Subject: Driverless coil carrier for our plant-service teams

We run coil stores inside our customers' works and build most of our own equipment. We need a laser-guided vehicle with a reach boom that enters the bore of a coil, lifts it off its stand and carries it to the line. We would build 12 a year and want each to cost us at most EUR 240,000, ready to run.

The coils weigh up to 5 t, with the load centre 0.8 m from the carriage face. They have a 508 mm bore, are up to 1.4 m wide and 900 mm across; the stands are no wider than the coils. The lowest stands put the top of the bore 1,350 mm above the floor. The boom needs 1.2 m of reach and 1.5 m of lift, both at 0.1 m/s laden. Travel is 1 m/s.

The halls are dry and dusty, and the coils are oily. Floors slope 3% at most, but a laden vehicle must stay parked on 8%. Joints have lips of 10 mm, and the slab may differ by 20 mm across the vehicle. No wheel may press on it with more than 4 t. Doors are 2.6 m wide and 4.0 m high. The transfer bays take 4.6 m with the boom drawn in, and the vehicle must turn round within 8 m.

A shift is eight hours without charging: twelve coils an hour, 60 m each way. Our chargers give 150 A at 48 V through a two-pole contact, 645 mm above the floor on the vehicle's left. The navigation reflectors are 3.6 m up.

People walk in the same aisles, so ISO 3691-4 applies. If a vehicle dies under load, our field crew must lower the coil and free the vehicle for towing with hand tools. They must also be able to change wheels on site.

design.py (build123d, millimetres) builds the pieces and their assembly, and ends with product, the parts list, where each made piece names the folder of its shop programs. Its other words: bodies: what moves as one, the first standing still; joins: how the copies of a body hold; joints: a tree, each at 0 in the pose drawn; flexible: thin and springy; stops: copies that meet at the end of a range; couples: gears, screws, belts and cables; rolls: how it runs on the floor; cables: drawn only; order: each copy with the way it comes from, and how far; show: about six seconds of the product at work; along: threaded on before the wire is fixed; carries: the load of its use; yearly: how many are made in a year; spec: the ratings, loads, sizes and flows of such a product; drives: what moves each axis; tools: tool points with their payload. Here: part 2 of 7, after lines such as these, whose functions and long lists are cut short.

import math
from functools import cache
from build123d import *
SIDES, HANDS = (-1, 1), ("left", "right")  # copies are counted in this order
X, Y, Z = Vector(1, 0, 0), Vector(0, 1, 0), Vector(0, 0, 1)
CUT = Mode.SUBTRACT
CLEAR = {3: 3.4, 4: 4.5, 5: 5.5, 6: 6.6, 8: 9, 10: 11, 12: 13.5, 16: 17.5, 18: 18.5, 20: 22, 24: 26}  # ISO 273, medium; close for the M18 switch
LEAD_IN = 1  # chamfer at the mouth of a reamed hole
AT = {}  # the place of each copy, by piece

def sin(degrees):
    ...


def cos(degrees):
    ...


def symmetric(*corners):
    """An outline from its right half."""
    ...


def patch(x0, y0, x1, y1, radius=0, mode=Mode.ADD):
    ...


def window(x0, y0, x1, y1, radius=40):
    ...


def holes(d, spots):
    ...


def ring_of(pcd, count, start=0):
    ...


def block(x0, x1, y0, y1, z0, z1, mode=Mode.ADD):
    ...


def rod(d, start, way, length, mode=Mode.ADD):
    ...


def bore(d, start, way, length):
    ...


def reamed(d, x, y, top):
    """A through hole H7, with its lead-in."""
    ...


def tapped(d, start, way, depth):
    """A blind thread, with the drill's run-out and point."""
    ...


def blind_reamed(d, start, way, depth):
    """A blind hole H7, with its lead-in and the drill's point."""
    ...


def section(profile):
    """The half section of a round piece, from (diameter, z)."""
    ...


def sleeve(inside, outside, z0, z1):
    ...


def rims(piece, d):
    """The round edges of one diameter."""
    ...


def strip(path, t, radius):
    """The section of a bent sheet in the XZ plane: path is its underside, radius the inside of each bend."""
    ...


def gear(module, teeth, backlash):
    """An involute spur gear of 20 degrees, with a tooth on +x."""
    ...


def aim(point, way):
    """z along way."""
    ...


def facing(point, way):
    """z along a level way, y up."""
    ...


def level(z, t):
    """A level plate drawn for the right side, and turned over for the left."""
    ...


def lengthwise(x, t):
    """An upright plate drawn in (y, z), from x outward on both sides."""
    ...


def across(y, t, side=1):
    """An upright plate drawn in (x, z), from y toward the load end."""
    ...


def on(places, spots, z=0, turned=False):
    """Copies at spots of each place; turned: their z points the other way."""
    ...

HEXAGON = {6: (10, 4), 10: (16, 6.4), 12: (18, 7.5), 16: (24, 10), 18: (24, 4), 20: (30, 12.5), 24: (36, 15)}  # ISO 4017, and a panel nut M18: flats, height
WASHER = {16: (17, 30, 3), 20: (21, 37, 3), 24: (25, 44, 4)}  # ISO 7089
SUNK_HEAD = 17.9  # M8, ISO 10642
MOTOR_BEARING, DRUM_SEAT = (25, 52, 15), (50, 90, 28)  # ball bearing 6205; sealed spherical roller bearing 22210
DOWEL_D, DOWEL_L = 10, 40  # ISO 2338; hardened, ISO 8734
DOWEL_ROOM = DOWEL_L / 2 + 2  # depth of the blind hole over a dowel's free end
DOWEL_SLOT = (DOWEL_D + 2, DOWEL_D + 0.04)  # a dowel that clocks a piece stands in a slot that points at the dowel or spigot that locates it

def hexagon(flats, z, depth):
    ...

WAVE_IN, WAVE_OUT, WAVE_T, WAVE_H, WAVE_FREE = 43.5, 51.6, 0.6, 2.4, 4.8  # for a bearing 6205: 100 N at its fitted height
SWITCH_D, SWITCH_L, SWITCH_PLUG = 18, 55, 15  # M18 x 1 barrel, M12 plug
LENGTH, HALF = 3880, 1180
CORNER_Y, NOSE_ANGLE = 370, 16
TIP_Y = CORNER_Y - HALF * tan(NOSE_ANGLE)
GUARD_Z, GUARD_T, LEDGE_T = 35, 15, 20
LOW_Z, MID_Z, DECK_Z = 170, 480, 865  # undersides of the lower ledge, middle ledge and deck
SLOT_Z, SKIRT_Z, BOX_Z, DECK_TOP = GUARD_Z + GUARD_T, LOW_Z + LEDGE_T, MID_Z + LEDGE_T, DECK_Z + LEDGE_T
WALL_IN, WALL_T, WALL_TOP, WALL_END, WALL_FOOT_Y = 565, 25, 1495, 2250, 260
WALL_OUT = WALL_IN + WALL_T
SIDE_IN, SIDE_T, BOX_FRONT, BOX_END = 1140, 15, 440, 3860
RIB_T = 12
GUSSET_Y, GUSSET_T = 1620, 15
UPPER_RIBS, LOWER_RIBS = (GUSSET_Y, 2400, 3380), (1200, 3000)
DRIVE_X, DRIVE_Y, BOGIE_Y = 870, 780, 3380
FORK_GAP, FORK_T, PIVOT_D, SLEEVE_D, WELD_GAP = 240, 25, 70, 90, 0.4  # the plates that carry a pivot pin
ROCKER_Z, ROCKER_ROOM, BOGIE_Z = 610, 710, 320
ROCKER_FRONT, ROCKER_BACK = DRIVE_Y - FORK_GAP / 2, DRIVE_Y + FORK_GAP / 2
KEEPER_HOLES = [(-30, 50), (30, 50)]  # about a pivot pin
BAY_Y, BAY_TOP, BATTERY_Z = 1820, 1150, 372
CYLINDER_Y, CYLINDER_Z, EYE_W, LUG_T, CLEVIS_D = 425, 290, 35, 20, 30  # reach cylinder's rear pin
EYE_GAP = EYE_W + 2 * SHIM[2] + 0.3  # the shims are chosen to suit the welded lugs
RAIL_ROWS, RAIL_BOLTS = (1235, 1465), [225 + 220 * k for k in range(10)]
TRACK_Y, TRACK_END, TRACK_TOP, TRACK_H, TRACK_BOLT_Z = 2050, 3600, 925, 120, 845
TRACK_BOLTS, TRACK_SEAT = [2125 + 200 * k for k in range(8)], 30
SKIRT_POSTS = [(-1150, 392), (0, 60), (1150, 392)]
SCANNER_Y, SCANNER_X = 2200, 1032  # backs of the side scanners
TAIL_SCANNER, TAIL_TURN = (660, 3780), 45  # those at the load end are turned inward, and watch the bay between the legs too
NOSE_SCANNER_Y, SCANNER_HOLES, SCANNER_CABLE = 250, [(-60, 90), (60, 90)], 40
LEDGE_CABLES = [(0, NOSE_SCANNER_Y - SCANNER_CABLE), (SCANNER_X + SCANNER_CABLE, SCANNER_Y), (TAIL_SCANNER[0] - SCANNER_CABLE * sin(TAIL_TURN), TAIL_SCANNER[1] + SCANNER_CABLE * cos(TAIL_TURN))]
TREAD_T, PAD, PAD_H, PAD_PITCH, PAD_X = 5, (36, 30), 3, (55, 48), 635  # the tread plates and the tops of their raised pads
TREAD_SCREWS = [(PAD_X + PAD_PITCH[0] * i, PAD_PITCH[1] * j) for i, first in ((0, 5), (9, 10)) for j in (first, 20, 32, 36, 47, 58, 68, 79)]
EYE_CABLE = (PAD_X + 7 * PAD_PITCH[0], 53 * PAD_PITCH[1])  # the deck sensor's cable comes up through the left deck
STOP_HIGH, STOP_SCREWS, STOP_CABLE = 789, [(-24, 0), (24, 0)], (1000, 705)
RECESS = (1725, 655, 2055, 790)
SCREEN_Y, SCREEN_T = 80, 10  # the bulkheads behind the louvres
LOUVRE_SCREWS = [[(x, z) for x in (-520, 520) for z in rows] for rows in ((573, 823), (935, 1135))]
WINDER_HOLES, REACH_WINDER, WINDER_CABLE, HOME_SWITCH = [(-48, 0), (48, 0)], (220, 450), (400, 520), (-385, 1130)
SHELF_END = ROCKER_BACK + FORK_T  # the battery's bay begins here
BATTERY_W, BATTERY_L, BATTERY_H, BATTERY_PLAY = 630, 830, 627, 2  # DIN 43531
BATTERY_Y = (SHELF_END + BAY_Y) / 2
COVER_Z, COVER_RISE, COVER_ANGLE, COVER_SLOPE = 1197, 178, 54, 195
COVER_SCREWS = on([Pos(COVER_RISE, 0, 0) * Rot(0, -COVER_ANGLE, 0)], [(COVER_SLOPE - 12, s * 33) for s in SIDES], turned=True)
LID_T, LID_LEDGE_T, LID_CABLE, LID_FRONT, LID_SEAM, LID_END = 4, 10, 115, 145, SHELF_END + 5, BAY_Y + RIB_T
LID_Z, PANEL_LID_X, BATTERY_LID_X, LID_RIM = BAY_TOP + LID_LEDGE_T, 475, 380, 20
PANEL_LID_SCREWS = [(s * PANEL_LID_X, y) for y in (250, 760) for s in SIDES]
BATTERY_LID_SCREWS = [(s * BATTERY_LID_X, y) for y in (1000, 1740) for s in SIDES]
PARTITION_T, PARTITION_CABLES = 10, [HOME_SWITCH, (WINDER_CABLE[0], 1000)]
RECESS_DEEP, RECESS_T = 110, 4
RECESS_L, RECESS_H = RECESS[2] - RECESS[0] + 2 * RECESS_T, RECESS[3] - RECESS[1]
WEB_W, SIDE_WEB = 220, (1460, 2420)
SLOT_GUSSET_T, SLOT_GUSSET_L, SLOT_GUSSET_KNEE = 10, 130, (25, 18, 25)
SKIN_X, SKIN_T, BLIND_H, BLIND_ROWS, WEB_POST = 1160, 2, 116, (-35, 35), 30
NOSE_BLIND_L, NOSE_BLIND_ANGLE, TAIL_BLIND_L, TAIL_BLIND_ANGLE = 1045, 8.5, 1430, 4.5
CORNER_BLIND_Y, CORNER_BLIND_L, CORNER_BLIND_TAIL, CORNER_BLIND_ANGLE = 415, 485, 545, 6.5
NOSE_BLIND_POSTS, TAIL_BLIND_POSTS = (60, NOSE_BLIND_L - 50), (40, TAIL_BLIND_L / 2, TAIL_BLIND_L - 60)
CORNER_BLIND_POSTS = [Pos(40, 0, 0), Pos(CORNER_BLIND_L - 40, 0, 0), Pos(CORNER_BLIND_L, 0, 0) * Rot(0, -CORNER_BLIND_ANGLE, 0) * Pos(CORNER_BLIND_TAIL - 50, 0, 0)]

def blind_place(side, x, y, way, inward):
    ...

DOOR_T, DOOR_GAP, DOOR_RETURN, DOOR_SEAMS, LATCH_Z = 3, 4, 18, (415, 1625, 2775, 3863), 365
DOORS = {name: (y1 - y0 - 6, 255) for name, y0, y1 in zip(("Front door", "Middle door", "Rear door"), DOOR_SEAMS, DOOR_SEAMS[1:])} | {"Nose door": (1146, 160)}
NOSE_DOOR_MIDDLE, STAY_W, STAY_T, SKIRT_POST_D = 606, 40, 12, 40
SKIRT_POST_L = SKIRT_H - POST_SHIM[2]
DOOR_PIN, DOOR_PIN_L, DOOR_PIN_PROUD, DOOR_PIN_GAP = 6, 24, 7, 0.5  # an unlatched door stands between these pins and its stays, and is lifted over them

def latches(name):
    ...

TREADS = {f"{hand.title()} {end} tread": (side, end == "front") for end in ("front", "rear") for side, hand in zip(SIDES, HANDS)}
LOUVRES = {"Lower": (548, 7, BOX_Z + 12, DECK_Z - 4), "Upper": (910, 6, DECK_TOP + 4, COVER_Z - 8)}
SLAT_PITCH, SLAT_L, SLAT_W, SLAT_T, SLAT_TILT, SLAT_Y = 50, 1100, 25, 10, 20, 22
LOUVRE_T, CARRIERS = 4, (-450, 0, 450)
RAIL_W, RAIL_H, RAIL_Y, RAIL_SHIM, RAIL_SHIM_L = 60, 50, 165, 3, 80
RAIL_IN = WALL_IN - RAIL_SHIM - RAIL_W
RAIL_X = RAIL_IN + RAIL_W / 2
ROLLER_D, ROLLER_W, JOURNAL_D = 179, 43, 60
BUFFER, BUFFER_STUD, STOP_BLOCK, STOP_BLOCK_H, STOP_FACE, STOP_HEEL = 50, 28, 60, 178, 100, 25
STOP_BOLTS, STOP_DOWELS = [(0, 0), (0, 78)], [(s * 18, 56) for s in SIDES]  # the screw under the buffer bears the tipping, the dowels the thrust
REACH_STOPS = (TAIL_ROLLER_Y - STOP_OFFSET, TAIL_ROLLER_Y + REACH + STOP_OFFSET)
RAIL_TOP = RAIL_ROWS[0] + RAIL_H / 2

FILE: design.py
@cache
def make_rail_shim():
    with BuildPart() as shim:
        with BuildSketch():
            RectangleRounded(RAIL_SHIM_L, RAIL_H, 2)
            with Locations((0, -RAIL_H / 2)):
                SlotOverall(RAIL_H + CLEAR[20], CLEAR[20], rotation=90, mode=CUT)
        extrude(amount=RAIL_SHIM)
    return shim.part


@cache
def make_rail_seat():
    with BuildPart() as seat:  # bears the laden mast, so that the rail's bolts take no shear
        block(-TRACK_SEAT / 2, TRACK_SEAT / 2, TRACK_Y, TRACK_END, -TRACK_SEAT, 0)  # its upper seam lies in a ground bevel and is dressed flush
    return seat.part


@cache
def make_reach_stop():
    with BuildPart() as stop:
        block(-STOP_BLOCK / 2, STOP_BLOCK / 2, -STOP_HEEL, STOP_FACE, 0, STOP_BLOCK_H)
        for x, y in STOP_BOLTS:
            tapped(16, (x, y, 0), Z, 36)
        blind_reamed(DOWEL_D, (*STOP_DOWELS[0], 0), Z, DOWEL_ROOM)
        with BuildSketch():
            with Locations(STOP_DOWELS[1]):  # the slot lies across the thrust, so that both dowels bear it
                SlotOverall(*DOWEL_SLOT)
        extrude(amount=DOWEL_ROOM, mode=CUT)
        chamfer(stop.edges(Select.LAST).group_by(Axis.Z)[0], LEAD_IN)
        tapped(10, (0, STOP_FACE, ROLLER_D / 2), -Y, BUFFER_STUD + 3)
    return stop.part


@cache
def make_buffer():
    with BuildPart() as buffer:  # a pair gives 13 to the laden mast at full speed and thrust
        rod(BUFFER, (0, 0, 0), Z, BUFFER)
        rod(10, (0, 0, 0), -Z, BUFFER_STUD)
    return buffer.part


AT["Left wall"], AT["Right wall"] = ([place] for place in lengthwise(WALL_IN, WALL_T))
AT["Edge trim"] = lengthwise(WALL_IN, WALL_T)
AT["Left side plate"], AT["Right side plate"] = ([place] for place in lengthwise(SIDE_IN, SIDE_T))
AT["Nose ledge"], AT["Side ledge"] = [Pos(0, 0, LOW_Z)], level(LOW_Z, LEDGE_T)
AT["Nose shelf"], AT["Leg ledge"] = [Pos(0, 0, MID_Z)], level(MID_Z, LEDGE_T)
AT["Panel shelf"], AT["Deck"] = [Pos(0, 0, DECK_Z)], level(DECK_Z, LEDGE_T)
AT["Nose guard"], AT["Side guard"] = [Pos(0, 0, GUARD_Z)], level(GUARD_Z, GUARD_T)
AT["Front plate"] = [across(BOX_FRONT, RIB_T, s) for s in SIDES]
AT["End plate"] = [across(BOX_END - RIB_T, RIB_T, s) for s in SIDES]
AT["Tail plate"] = AT["End plate"]
AT["Upper bulkhead"] = [across(y, RIB_T, s) for s in SIDES for y in UPPER_RIBS]
AT["Lower bulkhead"] = [across(y, RIB_T, s) for s in SIDES for y in LOWER_RIBS]
AT["Bogie hanger"] = [facing((s * DRIVE_X + x, BOGIE_Y, BOGIE_Z), X) for s in SIDES for x in (-FORK_GAP / 2 - FORK_T, FORK_GAP / 2)]
AT["Rocker bulkhead"] = [across(ROCKER_FRONT - FORK_T, FORK_T), across(ROCKER_BACK, FORK_T)]
AT["Bay bulkhead"], AT["Battery floor"] = [across(BAY_Y, RIB_T)], [Pos(0, 0, BATTERY_Z - RIB_T)]
AT["Battery stop"] = [Pos(s * (BATTERY_W / 2 + BATTERY_PLAY), BATTERY_Y + y, BATTERY_Z) * across(-RIB_T / 2, RIB_T, s) for s in SIDES for y in (-240, 240)]
AT["Battery guide"] = [Pos(x, BATTERY_Y + s * (BATTERY_L / 2 + BATTERY_PLAY), BATTERY_Z) * Rot(0, 0, 90) * across(-RIB_T / 2, RIB_T, s) for s in SIDES for x in (-150, 150)]
AT["Barrel lug"] = [Pos(0, CYLINDER_Y, CYLINDER_Z) * place for place in lengthwise(EYE_GAP / 2, LUG_T)]
AT["Lower screen"] = AT["Upper screen"] = [across(SCREEN_Y, SCREEN_T)]
AT["Nose cover"] = [Plane((0, 0, COVER_Z), x_dir=Z, z_dir=Y).location]
AT["Cover screw"] = [AT["Nose cover"][0] * place for place in COVER_SCREWS]
AT["Wall gusset"] = [across(GUSSET_Y, GUSSET_T, s) for s in SIDES]
AT["Pin sleeve"] = AT["Bogie hanger"] + on(AT["Rocker bulkhead"], [(0, ROCKER_Z)], 0)
AT["Lid ledge"], AT["Front ledge"], AT["Partition"] = level(BAY_TOP, LID_LEDGE_T), [Pos(0, 0, BAY_TOP)], [across(SHELF_END - PARTITION_T, PARTITION_T)]
AT["Panel lid"], AT["Battery lid"] = level(LID_Z, LID_T), [Pos(0, 0, LID_Z)]
AT["Lid grommet"], AT["Partition bush"] = [Pos(0, LID_CABLE, LID_Z)], on(AT["Partition"], PARTITION_CABLES, PARTITION_T)
AT["Lid screw"] = on(AT["Battery lid"], PANEL_LID_SCREWS + BATTERY_LID_SCREWS, LID_T)
AT["Ledge bush"] = on([Pos()], LEDGE_CABLES[:1] + [(s * x, y) for s in SIDES for x, y in LEDGE_CABLES[1:]], SKIRT_Z)
AT["Plate bush"] = [aim((s * STOP_CABLE[0], y, STOP_CABLE[1]), Y * way) for y, way in ((BOX_FRONT, -1), (BOX_END, 1)) for s in SIDES] + [aim((WINDER_CABLE[0], BAY_Y + RIB_T, WINDER_CABLE[1]), Y)]
AT["Recess back"] = [facing((RECESS_DEEP - SIDE_IN, (RECESS[0] + RECESS[2]) / 2, (RECESS[1] + RECESS[3]) / 2), -X)]
AT["Recess lid"] = [AT["Recess back"][0] * Pos(0, y, 0) * Rot(90, 0, 0) for y in (-RECESS_H / 2, RECESS_H / 2 + RECESS_T)]
SCANNERS = [facing((0, NOSE_SCANNER_Y, SLOT_Z), -Y), *(facing((s * TAIL_SCANNER[0], TAIL_SCANNER[1], SLOT_Z), Vector(-s * sin(TAIL_TURN), cos(TAIL_TURN))) for s in SIDES),
            *(facing((s * SCANNER_X, SCANNER_Y, SLOT_Z), X * s) for s in SIDES)]
AT["Scanner web"] = on(SCANNERS[:3], [(0, 0)], -RIB_T)
AT["Side web"] = [Pos(0, SCANNER_Y, SLOT_Z) * place for place in lengthwise(SCANNER_X - RIB_T, RIB_T)]
AT["Slot gusset"] = [SCANNERS[k] * Pos(x, 0, 0) * Rot(0, -90, 0) for k in (0, 3, 4) for x in (SLOT_GUSSET_T - WEB_W / 2, WEB_W / 2)]
AT["Slot gusset"] += [Pos(s * SCANNER_X, 0, SLOT_Z) * across(SIDE_WEB[0], SLOT_GUSSET_T, s) for s in SIDES]
AT["Nose web"] = [blind_place(s, SKIN_X - 5, CORNER_BLIND_Y - 3, (-cos(NOSE_BLIND_ANGLE), -sin(NOSE_BLIND_ANGLE)), (-sin(NOSE_BLIND_ANGLE), cos(NOSE_BLIND_ANGLE))) for s in SIDES]
AT["Corner web"] = [blind_place(s, SKIN_X, CORNER_BLIND_Y, (0, 1), (-1, 0)) for s in SIDES]
AT["Tail web"] = [blind_place(s, SKIN_X, BOX_END, (-sin(TAIL_BLIND_ANGLE), -cos(TAIL_BLIND_ANGLE)), (-cos(TAIL_BLIND_ANGLE), sin(TAIL_BLIND_ANGLE))) for s in SIDES]
BLIND_SEATS = [*on(AT["Nose web"], [(x, 0) for x in NOSE_BLIND_POSTS]), *(web * post for web in AT["Corner web"] for post in CORNER_BLIND_POSTS), *on(AT["Tail web"], [(x, 0) for x in TAIL_BLIND_POSTS])]
AT["Web post"] = on(BLIND_SEATS, [(0, 0)], SKIN_T)
AT["Web screw"] = on(BLIND_SEATS, [(0, y) for y in BLIND_ROWS], turned=True)
for door, y0, y1 in zip(DOORS, DOOR_SEAMS, DOOR_SEAMS[1:]):
    AT[door] = [facing((s * SKIN_X, (y0 + y1) / 2, SKIRT_Z + DOOR_GAP), X * -s) for s in SIDES]
AT["Nose door"] = [Pos(0, TIP_Y, SKIRT_Z + DOOR_GAP) * Rot(0, 0, s * NOSE_ANGLE) * facing((s * NOSE_DOOR_MIDDLE, HALF - SKIN_X, 0), Y) for s in SIDES]
AT["Door stay"] = [place for door in DOORS for place in on(AT[door], latches(door), DOOR_T)]
AT["Door latch"] = [place * Rot(0, 180, 0) for door in DOORS for place in on(AT[door], latches(door))]
AT["Door pin"] = [place * aim((x, DOOR_PIN_PROUD - DOOR_GAP, -DOOR_PIN / 2 - DOOR_PIN_GAP), Y) for door in DOORS for place in AT[door] for x, _ in latches(door)]
AT["Skirt post"] = on([Pos()], SKIRT_POSTS, SKIRT_Z)
AT["Post shim"] = on(AT["Skirt post"], [(0, 0)], SKIRT_POST_L)
AT["Post bolt"], AT["Post screw"] = on([Pos()], SKIRT_POSTS, BOX_Z), on([Pos()], SKIRT_POSTS, LOW_Z, True)
for tread in TREADS:
    AT[tread] = [Pos(0, 0, DECK_TOP)]
AT["Tread screw"] = [Pos(s * x, y, DECK_TOP + TREAD_T) for s in SIDES for x, y in TREAD_SCREWS]
AT["Deck grommet"] = [Pos(-EYE_CABLE[0], EYE_CABLE[1], DECK_TOP + TREAD_T)]
for which in LOUVRES:
    AT[f"{which} louvre frame"] = [across(SCREEN_Y - LOUVRE_T, LOUVRE_T)]
    AT[f"{which} slat carrier"] = [facing((x - LOUVRE_T / 2, 0, 0), X) for x in CARRIERS]
AT["Slat"] = [Pos(0, SLAT_Y, first + SLAT_PITCH * k) * Rot(90 - SLAT_TILT, 0, 0) for first, count, *_ in LOUVRES.values() for k in range(count)]
AT["Louvre screw"] = on(AT["Lower louvre frame"], LOUVRE_SCREWS[0] + LOUVRE_SCREWS[1], LOUVRE_T)
AT["Lower rail"], AT["Upper rail"] = ([Pos(s * RAIL_X, 0, z) for s in SIDES] for z in RAIL_ROWS)
AT["Rail washer"] = [aim((s * WALL_OUT, y, z), X * s) for s in SIDES for z in RAIL_ROWS for y in RAIL_BOLTS]
AT["Rail bolt"] = on(AT["Rail washer"], [(0, 0)], WASHER[20][2])
AT["Leg rail"] = [Pos(s * RAIL_X, 0, 0) for s in SIDES]
AT["Rail seat"] = [Pos(s * (WALL_IN - TRACK_SEAT / 2), 0, TRACK_TOP - TRACK_H) for s in SIDES]
AT["Leg rail bolt"] = [aim((s * RAIL_IN, y, TRACK_BOLT_Z), X * -s) for s in SIDES for y in TRACK_BOLTS]
AT["Rail shim"] = [facing((s * WALL_IN, y, z), X * -s) for s in SIDES for z in RAIL_ROWS for y in RAIL_BOLTS]
AT["Rail shim"] += [facing((s * WALL_IN, y, TRACK_BOLT_Z), X * -s) * Rot(0, 0, 90) for s in SIDES for y in TRACK_BOLTS]
AT["Reach stop"] = [Pos(s * RAIL_X, y, RAIL_TOP) * Rot(0, 0, turn) for y, turn in zip(REACH_STOPS, (0, 180)) for s in SIDES]
AT["Reach stop screw"], AT["Stop dowel"] = on(AT["Reach stop"], STOP_BOLTS, -RAIL_H, True), on(AT["Reach stop"], STOP_DOWELS, -DOWEL_L / 2)
AT["Buffer"] = [stop * aim((0, STOP_FACE, ROLLER_D / 2), Y) for stop in AT["Reach stop"]]


# ================================================================ running gear

# Pivots of the rocker and the bogies
BOSS_D, BOSS_BORE, BOSS_L, BUSH_L, BUSH_FLANGE = 110, 80, 228, 60, 5
KEEPER_T, KEEPER_GROOVE = 10, 56
PIN_HALF, PIN_FIT = FORK_GAP / 2 + FORK_T, PIVOT_D - 0.12  # 70 d8, which runs free in the pressed-in bushes
PIN_END = PIN_HALF + KEEPER_T + 12
PIVOT_PIN = [(0, -PIN_HALF), (PIN_FIT - 4, -PIN_HALF), (PIN_FIT, 4 - PIN_HALF), (PIN_FIT, PIN_END - 1), (PIN_FIT - 2, PIN_END), (0, PIN_END)]
PIVOT_GROOVE = (KEEPER_GROOVE, PIN_HALF - 0.3, PIN_HALF + KEEPER_T + 0.3)


@cache
def make_pivot_boss():
    with BuildPart() as boss:
        revolve(sleeve(BOSS_BORE, BOSS_D, -BOSS_L / 2, BOSS_L / 2), Axis.Z)
        chamfer(rims(boss, BOSS_BORE), LEAD_IN)
    return boss.part


@cache
def make_pivot_bush():
    with BuildPart() as bush:
        revolve(section([(PIVOT_D, -BUSH_L), (BOSS_BORE - 1, -BUSH_L), (BOSS_BORE + 0.05, 2 - BUSH_L), (BOSS_BORE + 0.05, 0), (95, 0), (95, BUSH_FLANGE), (PIVOT_D, BUSH_FLANGE)]), Axis.Z)
    return bush.part


@cache
def make_pivot_pin():
    with BuildPart() as pin:
        revolve(section(PIVOT_PIN), Axis.Z)
        revolve(sleeve(PIVOT_GROOVE[0], PIVOT_D, *PIVOT_GROOVE[1:]), Axis.Z, mode=CUT)
    return pin.part


@cache
def make_keeper():
    with BuildPart() as keeper:  # DIN 15058
        with BuildSketch():
            patch(-50, KEEPER_GROOVE / 2 + 0.3, 50, 70, 3)
            holes(CLEAR[10], KEEPER_HOLES)
        extrude(amount=KEEPER_T)
    return keeper.part


# Steering: a slewing ring of 90 teeth and a pinion of 18
MODULE, RING_TEETH, PINION_TEETH, BACKLASH = 5, 90, 18, 0.25
PINION_Y = MODULE * (RING_TEETH + PINION_TEETH) / 2
DISC_Z, DISC_T, DISC_D, RING_H, RACE_H, RING_STEP, RING_BORE, RACE_D = 418, 25, 430, 45, 60, 10, 250, 345
RING_PILOT = 4  # both seats of the ring are faced this deep, which leaves a recess for the race and a spigot for the gear
RING_Z = DISC_Z + DISC_T - RING_PILOT
BEAM_Z, BEAM_T, BEAM_WEB_T, BEAM_CAP_T = RING_Z + RING_STEP + RACE_H - RING_PILOT, 25, 12, 15
BEAM_TOP = ROCKER_ROOM - 15
BEAM_WEB_H = BEAM_TOP - BEAM_CAP_T - BEAM_Z - BEAM_T
BEAM_WAIST, BEAM_HEAD, BEAM_END, BEAM_LIP = (640, 88), (745, 170), DRIVE_X + 196, 14  # the webs spread from the waist and pass round each ring, which a cross web shuts in
BEAM_WEB = ([(s * x, y - BEAM_WAIST[1]) for s in SIDES for x, y in ((BEAM_END, BEAM_HEAD[1]), BEAM_HEAD, BEAM_WAIST)[::-s]], BEAM_WEB_T, 3 * BEAM_WEB_T)
BEAM_HALF = BEAM_HEAD[1] + BEAM_WEB_T + BEAM_LIP
BEAM_EDGE = [(BEAM_WAIST[0] - 9, BOSS_L / 2, 20), (BEAM_HEAD[0] - 9, BEAM_HALF, 60), (BEAM_END + 10, BEAM_HALF, 10)]
CAP_WAY, SWITCH_WAY = 330, 44  # for the keys of the race's screws and of the switches' nuts
BALL_R, BALL_ROW_Z = 10, (RING_STEP + RING_H) / 2
RACE_SEAT, RING_WAY = RACE_D + 0.1, RING_BORE - 6
INNER_BOLTS, OUTER_BOLTS = ring_of(295, 12), ring_of(395, 12, 15)
GEARMOTOR_SPIGOT, GEARMOTOR_FLANGE, GEARMOTOR_BOLTS, GEARMOTOR_H = 90, 15, ring_of(130, 4, 45), 310
STEER, LIMIT_R, LIMIT_ANGLE, LIMIT_GAP = 90, 203, 14, 3  # the switches stand 3 over a cam and 18 over the bare ring
CAM_L, CAM_W, CAM_H, CAM_SCREWS = 56, 25, 15, [(0, -15), (0, 15)]
CAM_ANGLE = STEER + LIMIT_ANGLE + 10  # a cam trips its switch 2 degrees past the range, and meets the stop under the rocker 7 past it
CAMS = [Rot(0, 0, s * CAM_ANGLE) * Pos(LIMIT_R, 0, 0) for s in SIDES]
LIMITS = [(LIMIT_R * cos(LIMIT_ANGLE), s * LIMIT_R * sin(LIMIT_ANGLE)) for s in SIDES]  # from a ring toward the middle of the rocker
PINION_BORE, PINION_KEY, PINION_KEY_TOP, END_WASHER_T = 40, 12, 23.3, 6  # DIN 6885, 12 x 8
PINION_D = MODULE * (PINION_TEETH + 2)


@cache
def make_rocker_plate():
    with BuildPart() as plate:
        with BuildSketch():
            far = PINION_Y + 85
            symmetric(*((x, -y, r) for x, y, r in BEAM_EDGE), (BEAM_END + 10, BEAM_HALF + 10, 40), (DRIVE_X + 80, far, 40), (DRIVE_X - 80, far, 40), (DRIVE_X - 190, 200, 80), (BEAM_WAIST[0] - 15, BOSS_L / 2, 40))
            for s in SIDES:
                holes(RING_WAY, [(s * DRIVE_X, 0)])
                holes(CLEAR[12], [(s * DRIVE_X + x, y) for x, y in INNER_BOLTS])
                holes(10, [(s * DRIVE_X + x, PINION_Y + y) for x, y in GEARMOTOR_BOLTS])
                holes(SWITCH_D, [(s * (DRIVE_X - x), y) for x, y in LIMITS])
                holes(8, [(s * (DRIVE_X - LIMIT_R), y) for _, y in CAM_SCREWS])
                holes(GEARMOTOR_SPIGOT, [(s * DRIVE_X, PINION_Y)])
                window(s * 120, -55, s * 560, 55)
        extrude(amount=BEAM_T)
        for s in SIDES:  # milled after welding, in one set-up with the gear motor's bore, which so fixes the mesh
            add(Pos(s * DRIVE_X, 0, 0) * Solid.revolve(section([(0, 0), (RACE_SEAT + 2 * LEAD_IN, 0), (RACE_SEAT, LEAD_IN), (RACE_SEAT, RING_PILOT), (0, RING_PILOT)]), 360, Axis.Z), mode=CUT)
    return plate.part


@cache
def make_rocker_web():
    with BuildPart() as web:  # y is up, z points away from the other web
        extrude(strip(*BEAM_WEB), BEAM_WEB_H, dir=Y)
        bore(BOSS_D + WELD_GAP, (0, ROCKER_Z - BEAM_Z - BEAM_T, 0), Z, BEAM_WEB_T)
    return web.part


@cache
def make_cross_web():
    with BuildPart() as web:
        with BuildSketch():
            patch(-BEAM_HEAD[1], 0, BEAM_HEAD[1], BEAM_WEB_H)
        extrude(amount=BEAM_WEB_T)
    return web.part


@cache
def make_rocker_cap():
    with BuildPart() as cap:
        with BuildSketch():
            symmetric(*((x, -y, r) for x, y, r in BEAM_EDGE), *BEAM_EDGE[::-1])
            for s in SIDES:
                holes(CAP_WAY, [(s * DRIVE_X, 0)])
                holes(SWITCH_WAY, [(s * (DRIVE_X - x), y) for x, y in LIMITS])
        extrude(amount=BEAM_CAP_T)
    return cap.part


@cache
def make_stop_cam():
    with BuildPart() as cam:
        block(-CAM_W / 2, CAM_W / 2, -CAM_L / 2, CAM_L / 2, 0, CAM_H)
        with Locations(*((x, y, CAM_H) for x, y in CAM_SCREWS)):
            CounterSinkHole(CLEAR[8] / 2, SUNK_HEAD / 2 + 0.3, counter_sink_angle=90)
    return cam.part


@cache
def make_slewing_gear():
    with BuildPart() as ring:
        extrude(gear(MODULE, RING_TEETH, BACKLASH).rotate(Axis.Z, 90), RING_H, dir=Z)
        bore(RACE_SEAT, (0, 0, 0), Z, RING_H)
        with Locations((0, 0, BALL_ROW_Z)):
            Torus(RACE_D / 2, BALL_R + 0.05, mode=CUT)
        with Locations(*OUTER_BOLTS):
            Cylinder(6, 60, mode=CUT)
        for screw in on(CAMS, CAM_SCREWS, RING_H):
            bore(8, screw.position, -Z, 14)
    return ring.part


@cache
def make_slewing_race():
    with BuildPart() as ring:
        revolve(sleeve(RING_BORE, RACE_D, RING_STEP, RING_STEP + RACE_H), Axis.Z)
        with Locations((0, 0, BALL_ROW_Z)):
            Torus(RACE_D / 2, BALL_R)
        with Locations(*INNER_BOLTS):
            Cylinder(6, 4 * RACE_H, mode=CUT)
    return ring.part


@cache
def make_gearmotor():
    with BuildPart() as case:
        with BuildSketch():
            RectangleRounded(115, 115, 10)
            holes(CLEAR[10], GEARMOTOR_BOLTS)
        extrude(amount=GEARMOTOR_FLANGE)
        revolve(section([(0, -20), (GEARMOTOR_SPIGOT - 2, -20), (GEARMOTOR_SPIGOT - 0.04, -19), (GEARMOTOR_SPIGOT - 0.04, 0), (104, 0), (104, 115), (90, 120), (90, 135), (104, 135),
                         (104, 250), (96, 252), (96, 285), (70, 287), (70, GEARMOTOR_H), (0, GEARMOTOR_H)]), Axis.Z)  # gearbox, motor, brake, encoder
        rod(24, (0, -40, 230), -Y, 35)  # socket
        rod(8, (0, 40, 268), Y, 45)  # hand release of the brake
        bore(50.1, (0, 0, -20), Z, 80)
    return case.part


@cache
def make_gearmotor_shaft():
    shoulder = RING_Z + RING_H - BEAM_Z - BEAM_T
    with BuildPart() as shaft:
        revolve(section([(0, shoulder - RING_H + 1), (PINION_BORE - 2, shoulder - RING_H + 1), (PINION_BORE - 0.02, shoulder - RING_H + 2), (PINION_BORE - 0.02, shoulder), (50, shoulder), (50, 59.9), (0, 59.9)]), Axis.Z)
        block(0, PINION_KEY_TOP - 0.3, 0.01 - PINION_KEY / 2, PINION_KEY / 2 - 0.01, shoulder - RING_H + 5, shoulder - 4)  # its key
        bore(12, (0, 0, shoulder - RING_H + 1), Z, 28)
    return shaft.part


@cache
def make_pinion():
    with BuildPart() as pinion:
        teeth = gear(MODULE, PINION_TEETH, BACKLASH)
        extrude(teeth.fillet_2d(0.5 * MODULE, teeth.vertices().sort_by_distance((0, 0, 0))[:2 * PINION_TEETH]), RING_H, dir=Z)
        reamed(PINION_BORE, 0, 0, RING_H)
        block(0, PINION_KEY_TOP, -PINION_KEY / 2, PINION_KEY / 2, 0, RING_H, CUT)
    return pinion.part

@cache
def make_end_washer():
    with BuildPart() as washer:
        with BuildSketch():
            Circle(28)
            holes(CLEAR[12], [(0, 0)])
        extrude(amount=END_WASHER_T)
    return washer.part


# Traction. Sizes along the axle are counted from the middle of the tyre toward the motor.
WHEEL_D, WHEEL_W, RIM_D, RIM_BORE, WHEEL_RATIO = 400, 120, 340, 300, 50
CHEEK_IN, CHEEK_T, CHEEK_R, CHEEK_SCREWS = 70, 25, 115, (-60, 0, 60)
CHEEK_OUT, CHEEK_MIDDLE = CHEEK_IN + CHEEK_T, CHEEK_IN + CHEEK_T / 2
SEAT_W, SEAT_DEEP, DOWEL_HOLE = 31, 1, 20  # each fork plate stands with a milled edge on a milled seat, on two dowels
CHEEK_DOWELS, PULL_DOWELS, SEAT_SLIDE = (-90, 90), (-30, 30), 30  # the bearing plate's dowels are pulled up through the ring; it then slides off along its seat, and frees the wheel
CHEEK_TOP = DISC_Z + SEAT_DEEP - WHEEL_D / 2
FORK_SCREWS = [(s * CHEEK_MIDDLE, y) for s in SIDES for y in CHEEK_SCREWS]
FORK_DOWELS, PULL_OUT_DOWELS = [(CHEEK_MIDDLE, y) for y in CHEEK_DOWELS], [(-CHEEK_MIDDLE, y) for y in PULL_DOWELS]
DISC_DOWEL_HOLES, DISC_DOWEL_SLOTS = zip(FORK_DOWELS, PULL_OUT_DOWELS)  # a hole and a slot for each fork plate
DOWEL_COVER_W, DOWEL_COVER_T = 24, 2
FORK_SEATS = (CHEEK_MIDDLE, -CHEEK_MIDDLE, -CHEEK_MIDDLE - SEAT_SLIDE)
HUB_BOLTS, HUB_DOWELS, HUB_SPIGOT, HUB_THREAD = ring_of(130, 6), ring_of(130, 2, 90), 10, 26  # the spigot carries the load, screws and dowel the torque
HUB_DOWEL = HUB_DOWELS[0]  # of the reducer's two holes the upper one takes a hardened dowel
HUB_SINK_D, HUB_SINK = 20, 13
DRUM_D, DRUM_FACE, WHEEL_WEB, WHEEL_BOLTS = 250, 23, 15, ring_of(274, 8)
MOTOR_D, MOTOR_PILOT, MOTOR_NOSE, MOTOR_FLOOR, MOTOR_END = 220, 80, 64, 103, 175  # motor and reducer are centred in the same bore
MOTOR_BOLTS = ring_of(205, 2, 30) + ring_of(205, 2, 150)  # through shield and housing: the motor comes off whole
RETAINER_T, RETAINER_SCREWS = 4, ring_of(110, 4, 45)
CHEEK_FIXING, DISC_FIXING = [(s * 90, 140) for s in SIDES], ring_of(280, 2, 70) + ring_of(280, 2, 110)  # holes that hold the plates for milling
STATOR_D, ROTOR_D, STACK_FROM, STACK_TO = 190, 130, 116, 160
STATOR_SEAT = STATOR_D + 0.1  # room for the bond, which holds when the aluminium is hot
SHIELD_END, SHIELD_BOLTS, SHIELD_T = 187, ring_of(205, 6), 15
PHASES, LEAD_Y, LEAD_HOLE = (-34, 0, 34), 77, 18  # the winding's three leads pass the shield into the terminal box
TERMINAL_HALF, TERMINAL_LOW, TERMINAL_TOP, TERMINAL_DEEP, TERMINAL_WALL = 62.5, 66, 156, 54, 3
TERMINAL_END, TERMINAL_BOLTS = SHIELD_END + TERMINAL_DEEP, SHIELD_BOLTS[1:3]
TERMINAL_LID_SCREWS = [(s * (TERMINAL_HALF - 6), y) for s in SIDES for y in (TERMINAL_LOW + 6, TERMINAL_TOP - 6)]
SOCKET_Z, SOCKET_NUT, SOCKET_THREAD, SOCKET_CLAMP, PLUG_L, PLUG_OUTLET = SHIELD_END + 32, 6, 12, 34, 28, (16, 35)
FRONT_BEARING, REAR_BEARING, TAIL_BEARING = 78, 166, -CHEEK_OUT
BRAKE_FROM = SHIELD_END + 2  # a steel friction plate lies between the brake's disc and the aluminium
BRAKE_END, BRAKE_BOLTS, BRAKE_SOCKET, ENCODER_BOLTS = BRAKE_FROM + 48, ring_of(112, 3, 30), (-76, 0, 229), ring_of(64, 2, 90)
SHAFT_END, ENCODER_END, ENCODER_SOCKET = BRAKE_END + 15, BRAKE_END + 23, (36, 0, BRAKE_END + 13)
YOKE_Z, YOKE_W, YOKE_IN, YOKE_T, YOKE_LEVER = BRAKE_FROM + 20, 14, 68, 3, 125
KEYED_D, KEY, KEY_L, KEY_DEEP, KEYS = 19, 6, 25, 3.5, (50, 205)  # DIN 6885, 6 x 6 x 25
DISC_SLOT_X, DISC_SLOT = 109, (72, 20)  # all five cables keep 10 from the race
DISC_CABLES = {"brake": (6, -26), "U": (10, -13), "V": (10, 0), "W": (10, 13), "encoder": (6, 26)}  # diameter, and place along the slot
MOTOR_SKIN = [(MOTOR_NOSE - 2, 73), (MOTOR_NOSE, 74), (MOTOR_NOSE, 82), (MOTOR_PILOT - 2, 82), (MOTOR_PILOT - 0.04, 83), (MOTOR_PILOT - 0.04, CHEEK_OUT), (MOTOR_D - 2, CHEEK_OUT), (MOTOR_D, CHEEK_OUT + 1), (MOTOR_D, MOTOR_END)]
MOTOR_BORE = [(STATOR_SEAT + 2, MOTOR_END), (STATOR_SEAT, MOTOR_END - 1), (STATOR_SEAT, STACK_FROM), (184, STACK_FROM), (184, MOTOR_FLOOR), (54, MOTOR_FLOOR), (52, MOTOR_FLOOR - 1), (52, FRONT_BEARING), (44, FRONT_BEARING), (44, 73)]
SHIELD_SKIN = [(66, 163), (66, MOTOR_END - 3), (STATOR_D - 1, MOTOR_END - 3), (STATOR_D, MOTOR_END - 2.5), (STATOR_D, MOTOR_END), (MOTOR_D, MOTOR_END), (MOTOR_D, SHIELD_END - 1), (MOTOR_D - 2, SHIELD_END)]
SHIELD_BORE = [(54, 163), (52, 164), (52, REAR_BEARING + 15 + WAVE_H), (44, REAR_BEARING + 15 + WAVE_H), (44, SHIELD_END)]
SHAFT_FRONT = [(KEYED_D - 2, 32), (KEYED_D - 0.01, 33), (KEYED_D - 0.01, 72), (24, 72), (25.01, 73), (25.01, FRONT_BEARING + 15), (32, FRONT_BEARING + 15), (32, 106), (42, 106), (42, STACK_FROM)]
SHAFT_REAR = [(9, SHAFT_END), (9.97, SHAFT_END - 0.5), (9.97, 230), (KEYED_D - 2, 230), (KEYED_D - 0.01, 229), (KEYED_D - 0.01, 184), (24, 184), (25.01, 183), (25.01, REAR_BEARING), (32, REAR_BEARING), (32, STACK_TO + 2), (34, STACK_TO + 2), (35.04, STACK_TO), (35.04, STACK_FROM), (42, STACK_FROM)]


def keyed_bore(z0, z1):
    bore(KEYED_D, (0, 0, z0), Z, z1 - z0)
    block(-KEY / 2, KEY / 2, 0, KEYED_D / 2 + 2.8, z0, z1, CUT)


@cache
def make_fork_disc():
    with BuildPart() as disc:
        with BuildSketch():
            Circle(DISC_D / 2)
            holes(CLEAR[12], OUTER_BOLTS + FORK_SCREWS)
            holes(DOWEL_D, DISC_DOWEL_HOLES)
            with Locations(*DISC_DOWEL_SLOTS):
                SlotOverall(*DOWEL_SLOT, rotation=90, mode=CUT)
            with Locations((DISC_SLOT_X, 0)):
                SlotOverall(*DISC_SLOT, rotation=90, mode=CUT)
            holes(CLEAR[6], DISC_FIXING)
        extrude(amount=DISC_T)
        mouths = disc.faces().sort_by(Axis.Z)[-1].inner_wires()
        chamfer([edge for spot in DISC_DOWEL_SLOTS for edge in mouths.sort_by_distance((*spot, DISC_T))[0].edges()], LEAD_IN)
        seat = DISC_T - RING_PILOT
        revolve(section([(RACE_D, seat), (DISC_D + 2, seat), (DISC_D + 2, DISC_T), (RACE_D - 2 * LEAD_IN, DISC_T), (RACE_D, DISC_T - LEAD_IN)]), Axis.Z, mode=CUT)
        for x in FORK_SEATS:
            block(x - SEAT_W / 2, x + SEAT_W / 2, -DISC_D / 2, DISC_D / 2, 0, SEAT_DEEP, CUT)
    return disc.part


@cache
def make_dowel_cover():
    with BuildPart() as cover:  # under the bearing plate's screws: it keeps the pull-out dowels down
        with BuildSketch():
            SlotCenterToCenter(CHEEK_SCREWS[-1] - CHEEK_SCREWS[0], DOWEL_COVER_W, rotation=90)
            holes(CLEAR[12], [(0, y) for y in CHEEK_SCREWS])
        extrude(amount=DOWEL_COVER_T)
    return cover.part


@cache
def make_disc_bush():
    with BuildPart() as bush:  # slit to each bore, so that it is folded round the cables and pushed in; the slits are left out
        for z, deep, lip in ((0, 2, 5), (-DISC_T, DISC_T, 0), (-DISC_T - 2, 2, 1.8)):
            with BuildSketch(Plane.XY.offset(z)):
                SlotOverall(DISC_SLOT[0] + lip, DISC_SLOT[1] + lip, rotation=90)
                for d, y in DISC_CABLES.values():
                    holes(d + 0.5, [(0, y)])
            extrude(amount=deep)
    return bush.part


@cache
def make_fork_plate(motor):
    with BuildPart() as plate:  # its seat and its top edge are milled in one set-up
        with BuildSketch():
            Circle(CHEEK_R)
            patch(-CHEEK_R, 0, CHEEK_R, CHEEK_TOP)
            if motor:
                holes(8, MOTOR_BOLTS)
            else:
                holes(6, RETAINER_SCREWS)
            holes(CLEAR[6], CHEEK_FIXING)
        extrude(amount=CHEEK_T)
        reamed(MOTOR_PILOT if motor else DRUM_SEAT[1], 0, 0, CHEEK_T)
        if motor:
            with Locations(*((x, y, CHEEK_T) for x, y in HUB_BOLTS)):
                CounterBoreHole(CLEAR[12] / 2, HUB_SINK_D / 2, HUB_SINK)
            with BuildSketch():
                with Locations(HUB_DOWEL):
                    SlotOverall(*DOWEL_SLOT, rotation=90)
            extrude(amount=DOWEL_ROOM, mode=CUT)
            chamfer(plate.edges(Select.LAST).group_by(Axis.Z)[0], LEAD_IN)
        for x in CHEEK_SCREWS:
            tapped(12, (x, CHEEK_TOP, CHEEK_T / 2), -Y, 25)
        for x in CHEEK_DOWELS if motor else PULL_DOWELS:
            blind_reamed(DOWEL_D, (x, CHEEK_TOP, CHEEK_T / 2), -Y, DOWEL_HOLE)
    return plate.part


@cache
def make_reducer_carrier():
    fit, tip = MOTOR_PILOT - 0.03, CHEEK_IN + HUB_SPIGOT
    with BuildPart() as carrier:
        revolve(section([(42, -44), (150, -44), (150, 41), (170, 41), (170, CHEEK_IN), (fit, CHEEK_IN), (fit, tip - 1), (fit - 2, tip), (MOTOR_NOSE + 2, tip), (MOTOR_NOSE + 2, CHEEK_IN), (42, CHEEK_IN)]), Axis.Z)
        for x, y in HUB_BOLTS:
            bore(12, (x, y, CHEEK_IN), -Z, HUB_THREAD)
        for x, y in HUB_DOWELS:
            blind_reamed(DOWEL_D, (x, y, CHEEK_IN), -Z, DOWEL_ROOM)
    return carrier.part


@cache
def make_retainer():
    with BuildPart() as ring:
        with BuildSketch():
            Circle(65)
            holes(80, [(0, 0)])
            holes(CLEAR[6], RETAINER_SCREWS)
        extrude(amount=RETAINER_T)
    return ring.part


@cache
def make_reducer_drum():
    seat = TAIL_BEARING + DRUM_SEAT[2]
    with BuildPart() as drum:
        revolve(section([(0, TAIL_BEARING), (49, TAIL_BEARING), (50.01, TAIL_BEARING + 1), (50.01, seat), (60, seat), (60, -55), (DRUM_D - 4, -55), (DRUM_D, -53), (DRUM_D, DRUM_FACE), (RIM_BORE - 4, DRUM_FACE),
                         (RIM_BORE - 4, 40), (150.1, 40), (150.1, -44.1), (0, -44.1)]), Axis.Z)
        for x, y in WHEEL_BOLTS:
            bore(12, (x, y, DRUM_FACE), Z, 17)
    return drum.part


@cache
def make_reducer_input():
    with BuildPart() as sun:
        rod(41.9, (0, 0, -44), Z, 116)
        keyed_bore(30, 72)
        add(Solid.revolve(section([(0, 71), (KEYED_D, 71), (KEYED_D + 2, 72), (0, 72)]), 360, Axis.Z), mode=CUT)
    return sun.part


@cache
def make_drive_rim():
    half = WHEEL_W / 2
    with BuildPart() as rim:
        revolve(section([(RIM_BORE, -half), (RIM_D, -half), (RIM_D, half), (RIM_BORE, half), (RIM_BORE, DRUM_FACE), (DRUM_D + 0.1, DRUM_FACE), (DRUM_D + 0.1, DRUM_FACE - WHEEL_WEB), (RIM_BORE, DRUM_FACE - WHEEL_WEB)]), Axis.Z)
        for x, y in WHEEL_BOLTS:
            bore(CLEAR[12], (x, y, DRUM_FACE), -Z, WHEEL_WEB)
    return rim.part


@cache
def make_tyre(inside, outside, wide):
    with BuildPart() as tyre:
        revolve(section([(inside, -wide / 2), (outside - 12, -wide / 2), (outside, 6 - wide / 2), (outside, wide / 2 - 6), (outside - 12, wide / 2), (inside, wide / 2)]), Axis.Z)
    return tyre.part


@cache
def make_motor_housing():
    with BuildPart() as housing:
        revolve(section(MOTOR_SKIN + MOTOR_BORE), Axis.Z)
        for x, y in MOTOR_BOLTS:
            bore(CLEAR[8], (x, y, CHEEK_OUT), Z, MOTOR_END - CHEEK_OUT)
        for x, y in SHIELD_BOLTS:
            tapped(6, (x, y, MOTOR_END), -Z, 18)
    return housing.part


@cache
def make_end_shield():
    with BuildPart() as shield:
        revolve(section(SHIELD_SKIN + SHIELD_BORE[::-1]), Axis.Z)
        for d, spots in ((CLEAR[6], SHIELD_BOLTS), (CLEAR[8], MOTOR_BOLTS), (6, BRAKE_BOLTS), (LEAD_HOLE, [(x, LEAD_Y) for x in PHASES])):
            for x, y in spots:
                bore(d, (x, y, SHIELD_END), -Z, 20)
    return shield.part


@cache
def make_motor_shaft():
    with BuildPart() as shaft:
        revolve(section([(0, SHAFT_FRONT[0][1]), *SHAFT_FRONT, *SHAFT_REAR[-2::-1], (0, SHAFT_REAR[0][1])]), Axis.Z)
        with BuildSketch(Plane.ZX.offset(KEYED_D / 2 - KEY_DEEP)):
            with Locations(*((z, 0) for z in KEYS)):
                SlotOverall(KEY_L, KEY)
        extrude(amount=KEY, mode=CUT)
    return shaft.part


@cache
def make_key():
    with BuildPart() as key:
        with BuildSketch():
            SlotOverall(KEY_L, KEY)
        extrude(amount=KEY)
    return key.part


@cache
def make_stator():
    with BuildPart() as stator:
        revolve(sleeve(ROTOR_D + 1, STATOR_D, STACK_FROM, STACK_TO), Axis.Z)
        chamfer(rims(stator, STATOR_D), 0.6)
        revolve(sleeve(140, 182, STACK_FROM - 11, STACK_TO + 11), Axis.Z)  # end windings
    return stator.part


@cache
def make_rotor():
    with BuildPart() as rotor:
        revolve(sleeve(35, ROTOR_D, STACK_FROM, STACK_TO), Axis.Z)
        chamfer(rims(rotor, 35), 0.6)
        for x, y in ring_of(80, 6):
            bore(26, (x, y, STACK_FROM), Z, STACK_TO - STACK_FROM)
    return rotor.part


@cache
def make_terminal_box():
    inner = TERMINAL_HALF - TERMINAL_WALL
    with BuildPart() as box:  # its gaskets are left out
        with BuildSketch(Plane.XY.offset(SHIELD_END)):
            patch(-TERMINAL_HALF, TERMINAL_LOW, TERMINAL_HALF, TERMINAL_TOP, 6)
        extrude(amount=TERMINAL_DEEP)
        with BuildSketch(Plane.XY.offset(SHIELD_END + TERMINAL_WALL)):
            patch(-inner, TERMINAL_LOW + TERMINAL_WALL, inner, TERMINAL_TOP - TERMINAL_WALL)
            holes(10, TERMINAL_LID_SCREWS)
        extrude(amount=TERMINAL_DEEP, mode=CUT)
        for x, y in TERMINAL_LID_SCREWS:
            bore(4, (x, y, TERMINAL_END), -Z, 12)
        for x, y in TERMINAL_BOLTS:
            bore(CLEAR[6], (x, y, SHIELD_END), Z, TERMINAL_WALL)
        for x in PHASES:
            bore(LEAD_HOLE - 2, (x, LEAD_Y, SHIELD_END), Z, TERMINAL_WALL)
            bore(CLEAR[SWITCH_D], (x, TERMINAL_TOP, SOCKET_Z), -Y, TERMINAL_WALL)
    return box.part


@cache
def make_terminal_lid():
    with BuildPart() as lid:
        with BuildSketch(Plane.XY.offset(TERMINAL_END)):
            patch(-TERMINAL_HALF, TERMINAL_LOW, TERMINAL_HALF, TERMINAL_TOP, 6)
            holes(CLEAR[4], TERMINAL_LID_SCREWS)
        extrude(amount=TERMINAL_WALL)
    return lid.part


@cache
def make_motor_socket():
    with BuildPart() as socket:  # insulated in its shell; a nut holds it, and its clamp takes the winding's lead
        add(hexagon(HEXAGON[SWITCH_D][0], 0, SOCKET_NUT))
        rod(16, (0, 0, SOCKET_NUT), Z, 12)
        rod(SWITCH_D, (0, 0, 0), -Z, SOCKET_THREAD)
        rod(15, (0, 0, 0), -Z, SOCKET_CLAMP)
        bore(10.5, (0, 0, -SOCKET_CLAMP), Z, 16)
        bore(4, (0, 0, 8 - SOCKET_CLAMP), -Y, 8)  # the clamp's screw faces the lid
    return socket.part


@cache
def make_motor_plug():
    with BuildPart() as angled:
        rod(24, (0, 0, 0), Z, PLUG_L)
        rod(16, (0, 0, PLUG_OUTLET[0]), Y, PLUG_OUTLET[1])  # cord grip
        bore(16, (0, 0, 0), Z, 12)
    return angled.part


@cache
def make_friction_plate():
    with BuildPart() as plate:
        revolve(sleeve(60, 128, SHIELD_END, BRAKE_FROM), Axis.Z)
        for x, y in BRAKE_BOLTS:
            bore(6.4, (x, y, SHIELD_END), Z, BRAKE_FROM - SHIELD_END)
    return plate.part


@cache
def make_brake():
    with BuildPart() as brake:
        revolve(section([(101, BRAKE_FROM), (128, BRAKE_FROM), (128, BRAKE_END), (36, BRAKE_END), (36, BRAKE_FROM + 10.2), (101, BRAKE_FROM + 10.2)]), Axis.Z)
        for x, y in BRAKE_BOLTS:
            bore(6.4, (x, y, BRAKE_FROM), Z, BRAKE_END - BRAKE_FROM)
        for x, y in ENCODER_BOLTS:
            bore(4, (x, y, BRAKE_END), -Z, 10)
        rod(12, BRAKE_SOCKET, X, 20)
        with BuildSketch(Plane.XY.offset(YOKE_Z - YOKE_W / 2)):  # hand release: the yoke draws the armature off, and latches there for towing
            Circle(YOKE_IN + YOKE_T)
            holes(2 * YOKE_IN, [(0, 0)])
            window(-2 * YOKE_IN, 8, 2 * YOKE_IN, 2 * YOKE_IN, 0)
        extrude(amount=YOKE_W)
        for s in SIDES:
            rod(8, (s * (YOKE_IN + 2), 0, YOKE_Z), X * -s, 12)
        rod(8, (0, -YOKE_IN - 1, YOKE_Z), -Y, YOKE_LEVER - YOKE_IN)
        rod(20, (0, -YOKE_LEVER, YOKE_Z), Y, 25)
    return brake.part


@cache
def make_brake_disc():
    with BuildPart() as disc:
        rod(100, (0, 0, BRAKE_FROM + 0.1), Z, 10)
        rod(34, (0, 0, BRAKE_FROM + 0.1), Z, 30)
        keyed_bore(BRAKE_FROM, BRAKE_FROM + 31)
    return disc.part


@cache
def make_encoder():
    with BuildPart() as case:
        revolve(section([(25, BRAKE_END), (76, BRAKE_END), (76, BRAKE_END + 3), (50, BRAKE_END + 3), (50, ENCODER_END), (0, ENCODER_END), (0, SHAFT_END + 1), (25, SHAFT_END + 1)]), Axis.Z)
        for x, y in ENCODER_BOLTS:
            bore(CLEAR[4], (x, y, BRAKE_END), Z, 3)
        rod(12, ENCODER_SOCKET, -X, 14)
    return case.part


@cache
def make_encoder_hub():
    with BuildPart() as hub:
        revolve(sleeve(10, 24.8, BRAKE_END + 3, SHAFT_END), Axis.Z)
    return hub.part


# Bogies
LOAD_D, LOAD_W, LOAD_RIM, TANDEM = 300, 160, 250, 170
BOGIE_T, BOGIE_EAR, BOGIE_TOP = 25, 190, 150
BOGIE_FIXING = [(s * 80, -120) for s in SIDES]  # holes that hold the plate for boring
BOGIE_IN, BOGIE_DROP = BOSS_L / 2 - BOGIE_T, BOGIE_Z - LOAD_D / 2
AXLE_D, TAPER_D, TAPER_T, TAPER_SEAT, SEAL_D, SEAL_T = 50, 90, 21.75, 50, 65, 8  # bearing 30210
SPACER_L, LOCKNUT_D, LOCKNUT_H = BOGIE_IN - TAPER_SEAT - TAPER_T, 45, 13  # KMK 9
SLEEVE_L, SLEEVE_FIT = SPACER_L + BOGIE_T + 1, SEAL_D - 0.03  # slides in the outer cheek, so that the nut sets the bearings
NUT_SEAT = TAPER_SEAT + TAPER_T + SLEEVE_L
AXLE_END = NUT_SEAT + LOCKNUT_H + 2
AXLE_HEAD, AXLE_FLAT, AXLE_KEEPER_H = 10, 27, 30  # a flat on each head lies against a welded bar, which keeps the axle from turning
LOAD_AXLE = [(LOCKNUT_D - 3, AXLE_END), (LOCKNUT_D, AXLE_END - 1.5), (LOCKNUT_D, BOSS_L / 2 - 6), (AXLE_D - 2, BOSS_L / 2 - 6), (AXLE_D - 0.02, BOSS_L / 2 - 8), (AXLE_D - 0.02, -BOSS_L / 2),
             (63, -BOSS_L / 2), (64, -BOSS_L / 2 - 0.5), (64, -BOSS_L / 2 - AXLE_HEAD)]
AXLE_RELIEF = (LOCKNUT_D - 2.4, BOSS_L / 2 - 6, BOSS_L / 2 - 2)


@cache
def make_bogie_cheek(seat):
    with BuildPart() as cheek:
        with BuildSketch():
            symmetric((TANDEM + 55, -BOGIE_DROP - 55, 45), (TANDEM + 55, 40 - BOGIE_DROP, 45), (95, 20, 50), (BOGIE_EAR, BOGIE_TOP - 30), (BOGIE_EAR, BOGIE_TOP))
            holes(BOSS_D + WELD_GAP, [(0, 0)])
            holes(CLEAR[6], BOGIE_FIXING)
        extrude(amount=BOGIE_T)
        for s in SIDES:
            reamed(seat, s * TANDEM, -BOGIE_DROP, BOGIE_T)
    return cheek.part


@cache
def make_load_hub():
    half = LOAD_W / 2
    side = [(78, TAPER_SEAT), (TAPER_D, TAPER_SEAT), (TAPER_D, half - 1), (TAPER_D + 2, half), (125, half), (130, 15), (LOAD_RIM - 35, 15), (LOAD_RIM - 28, half), (LOAD_RIM, half)]
    with BuildPart() as hub:
        revolve(section(side + [(d, -z) for d, z in reversed(side)]), Axis.Z)
    return hub.part


@cache
def make_taper_cup():
    with BuildPart() as cup:
        revolve(section([(73.5, 0), (TAPER_D + 0.02, 0), (TAPER_D + 0.02, 17), (83.2, 17)]), Axis.Z)
    return cup.part


@cache
def make_taper_cone():
    with BuildPart() as cone:
        revolve(section([(AXLE_D, 1.75), (74.4, 1.75), (83.1, 17), (68, 19), (68, TAPER_T), (AXLE_D, TAPER_T)]), Axis.Z)
    return cone.part


@cache
def make_wheel_seal():
    with BuildPart() as seal:
        revolve(section([(SEAL_D + 0.02, 2), (SEAL_D + 6, SEAL_T - 2), (TAPER_D - 4, SEAL_T - 2), (TAPER_D - 4, 0), (TAPER_D + 0.02, 0), (TAPER_D + 0.02, SEAL_T), (SEAL_D + 0.02, SEAL_T)]), Axis.Z)
    return seal.part


@cache
def make_spacer(outside, length, inside=AXLE_D + 0.2):
    with BuildPart() as spacer:
        revolve(section([(outside - 1, 0), (outside, 0.5), (outside, length), (inside, length), (inside, 0.5), (inside + 1, 0)]), Axis.Z)
    return spacer.part


@cache
def make_load_axle():
    with BuildPart() as axle:
        revolve(section([(0, AXLE_END), *LOAD_AXLE, (0, LOAD_AXLE[-1][1])]), Axis.Z)
        revolve(sleeve(AXLE_RELIEF[0], LOCKNUT_D + 1, *AXLE_RELIEF[1:]), Axis.Z, mode=CUT)
        block(-AXLE_D, -AXLE_FLAT, -AXLE_D, AXLE_D, -BOSS_L / 2 - AXLE_HEAD, -BOSS_L / 2, CUT)
    return axle.part


@cache
def make_axle_keeper():
    half = TANDEM - AXLE_FLAT - 0.5
    with BuildPart() as bar:
        block(-half, half, -AXLE_KEEPER_H / 2, AXLE_KEEPER_H / 2, 0, AXLE_HEAD)
    return bar.part


@cache
def make_locknut():
    with BuildPart() as nut:
        revolve(sleeve(LOCKNUT_D, 65, 0, LOCKNUT_H), Axis.Z)
        with PolarLocations(32.5, 4):
            Box(5, 6, 4 * LOCKNUT_H, mode=CUT)
    return nut.part


def both_ways(places, z):
    """A copy at each end of each place, its z pointing outward."""
    return [place * Rot(turn, 0, 0) * Pos(0, 0, z) for place in places for turn in (180, 0)]


BOGIES = [facing((s * DRIVE_X, BOGIE_Y, BOGIE_Z), X * s) for s in SIDES]
PIVOTS = [*BOGIES, facing((0, DRIVE_Y, ROCKER_Z), Y)]
AT["Pivot boss"] = AT["Pivot pin"] = PIVOTS
AT["Pivot bush"] = both_ways(PIVOTS, BOSS_L / 2)
AT["Keeper"] = on(PIVOTS, [(0, 0)], PIN_HALF)
AT["Keeper screw"] = on(AT["Keeper"], KEEPER_HOLES, KEEPER_T)
AT["Rocker plate"], AT["Rocker cap"] = [Pos(0, DRIVE_Y, BEAM_Z)], [Pos(0, DRIVE_Y, BEAM_TOP - BEAM_CAP_T)]
AT["Rocker web"] = [facing((0, DRIVE_Y + way * BEAM_WAIST[1], BEAM_Z + BEAM_T), Y * way) for way in SIDES]
AT["Cross web"] = [Pos(0, DRIVE_Y, BEAM_Z + BEAM_T) * place for place in lengthwise(DRIVE_X + BEAM_HEAD[1], BEAM_WEB_T)]
SEATS = [Pos(s * DRIVE_X, DRIVE_Y, 0) for s in SIDES]
FORKS = [SEATS[0], SEATS[1] * Rot(0, 0, 180)]  # the motors point inward
AXLES = [fork * facing((0, 0, WHEEL_D / 2), X) for fork in FORKS]
AT["Slewing gear"] = AT["Slewing race"] = on(FORKS, [(0, 0)], RING_Z)
AT["Race screw"] = on(SEATS, INNER_BOLTS, BEAM_Z + BEAM_T)
AT["Gearmotor"] = on(SEATS, [(0, PINION_Y)], BEAM_Z + BEAM_T)
AT["Gearmotor shaft"] = AT["Gearmotor"]
AT["Gearmotor screw"] = on(AT["Gearmotor"], GEARMOTOR_BOLTS, GEARMOTOR_FLANGE)
AT["Pinion"] = on(SEATS, [(0, PINION_Y)], RING_Z)
AT["End washer"] = on(AT["Pinion"], [(0, 0)], turned=True)
AT["Pinion screw"] = on(AT["End washer"], [(0, 0)], END_WASHER_T)
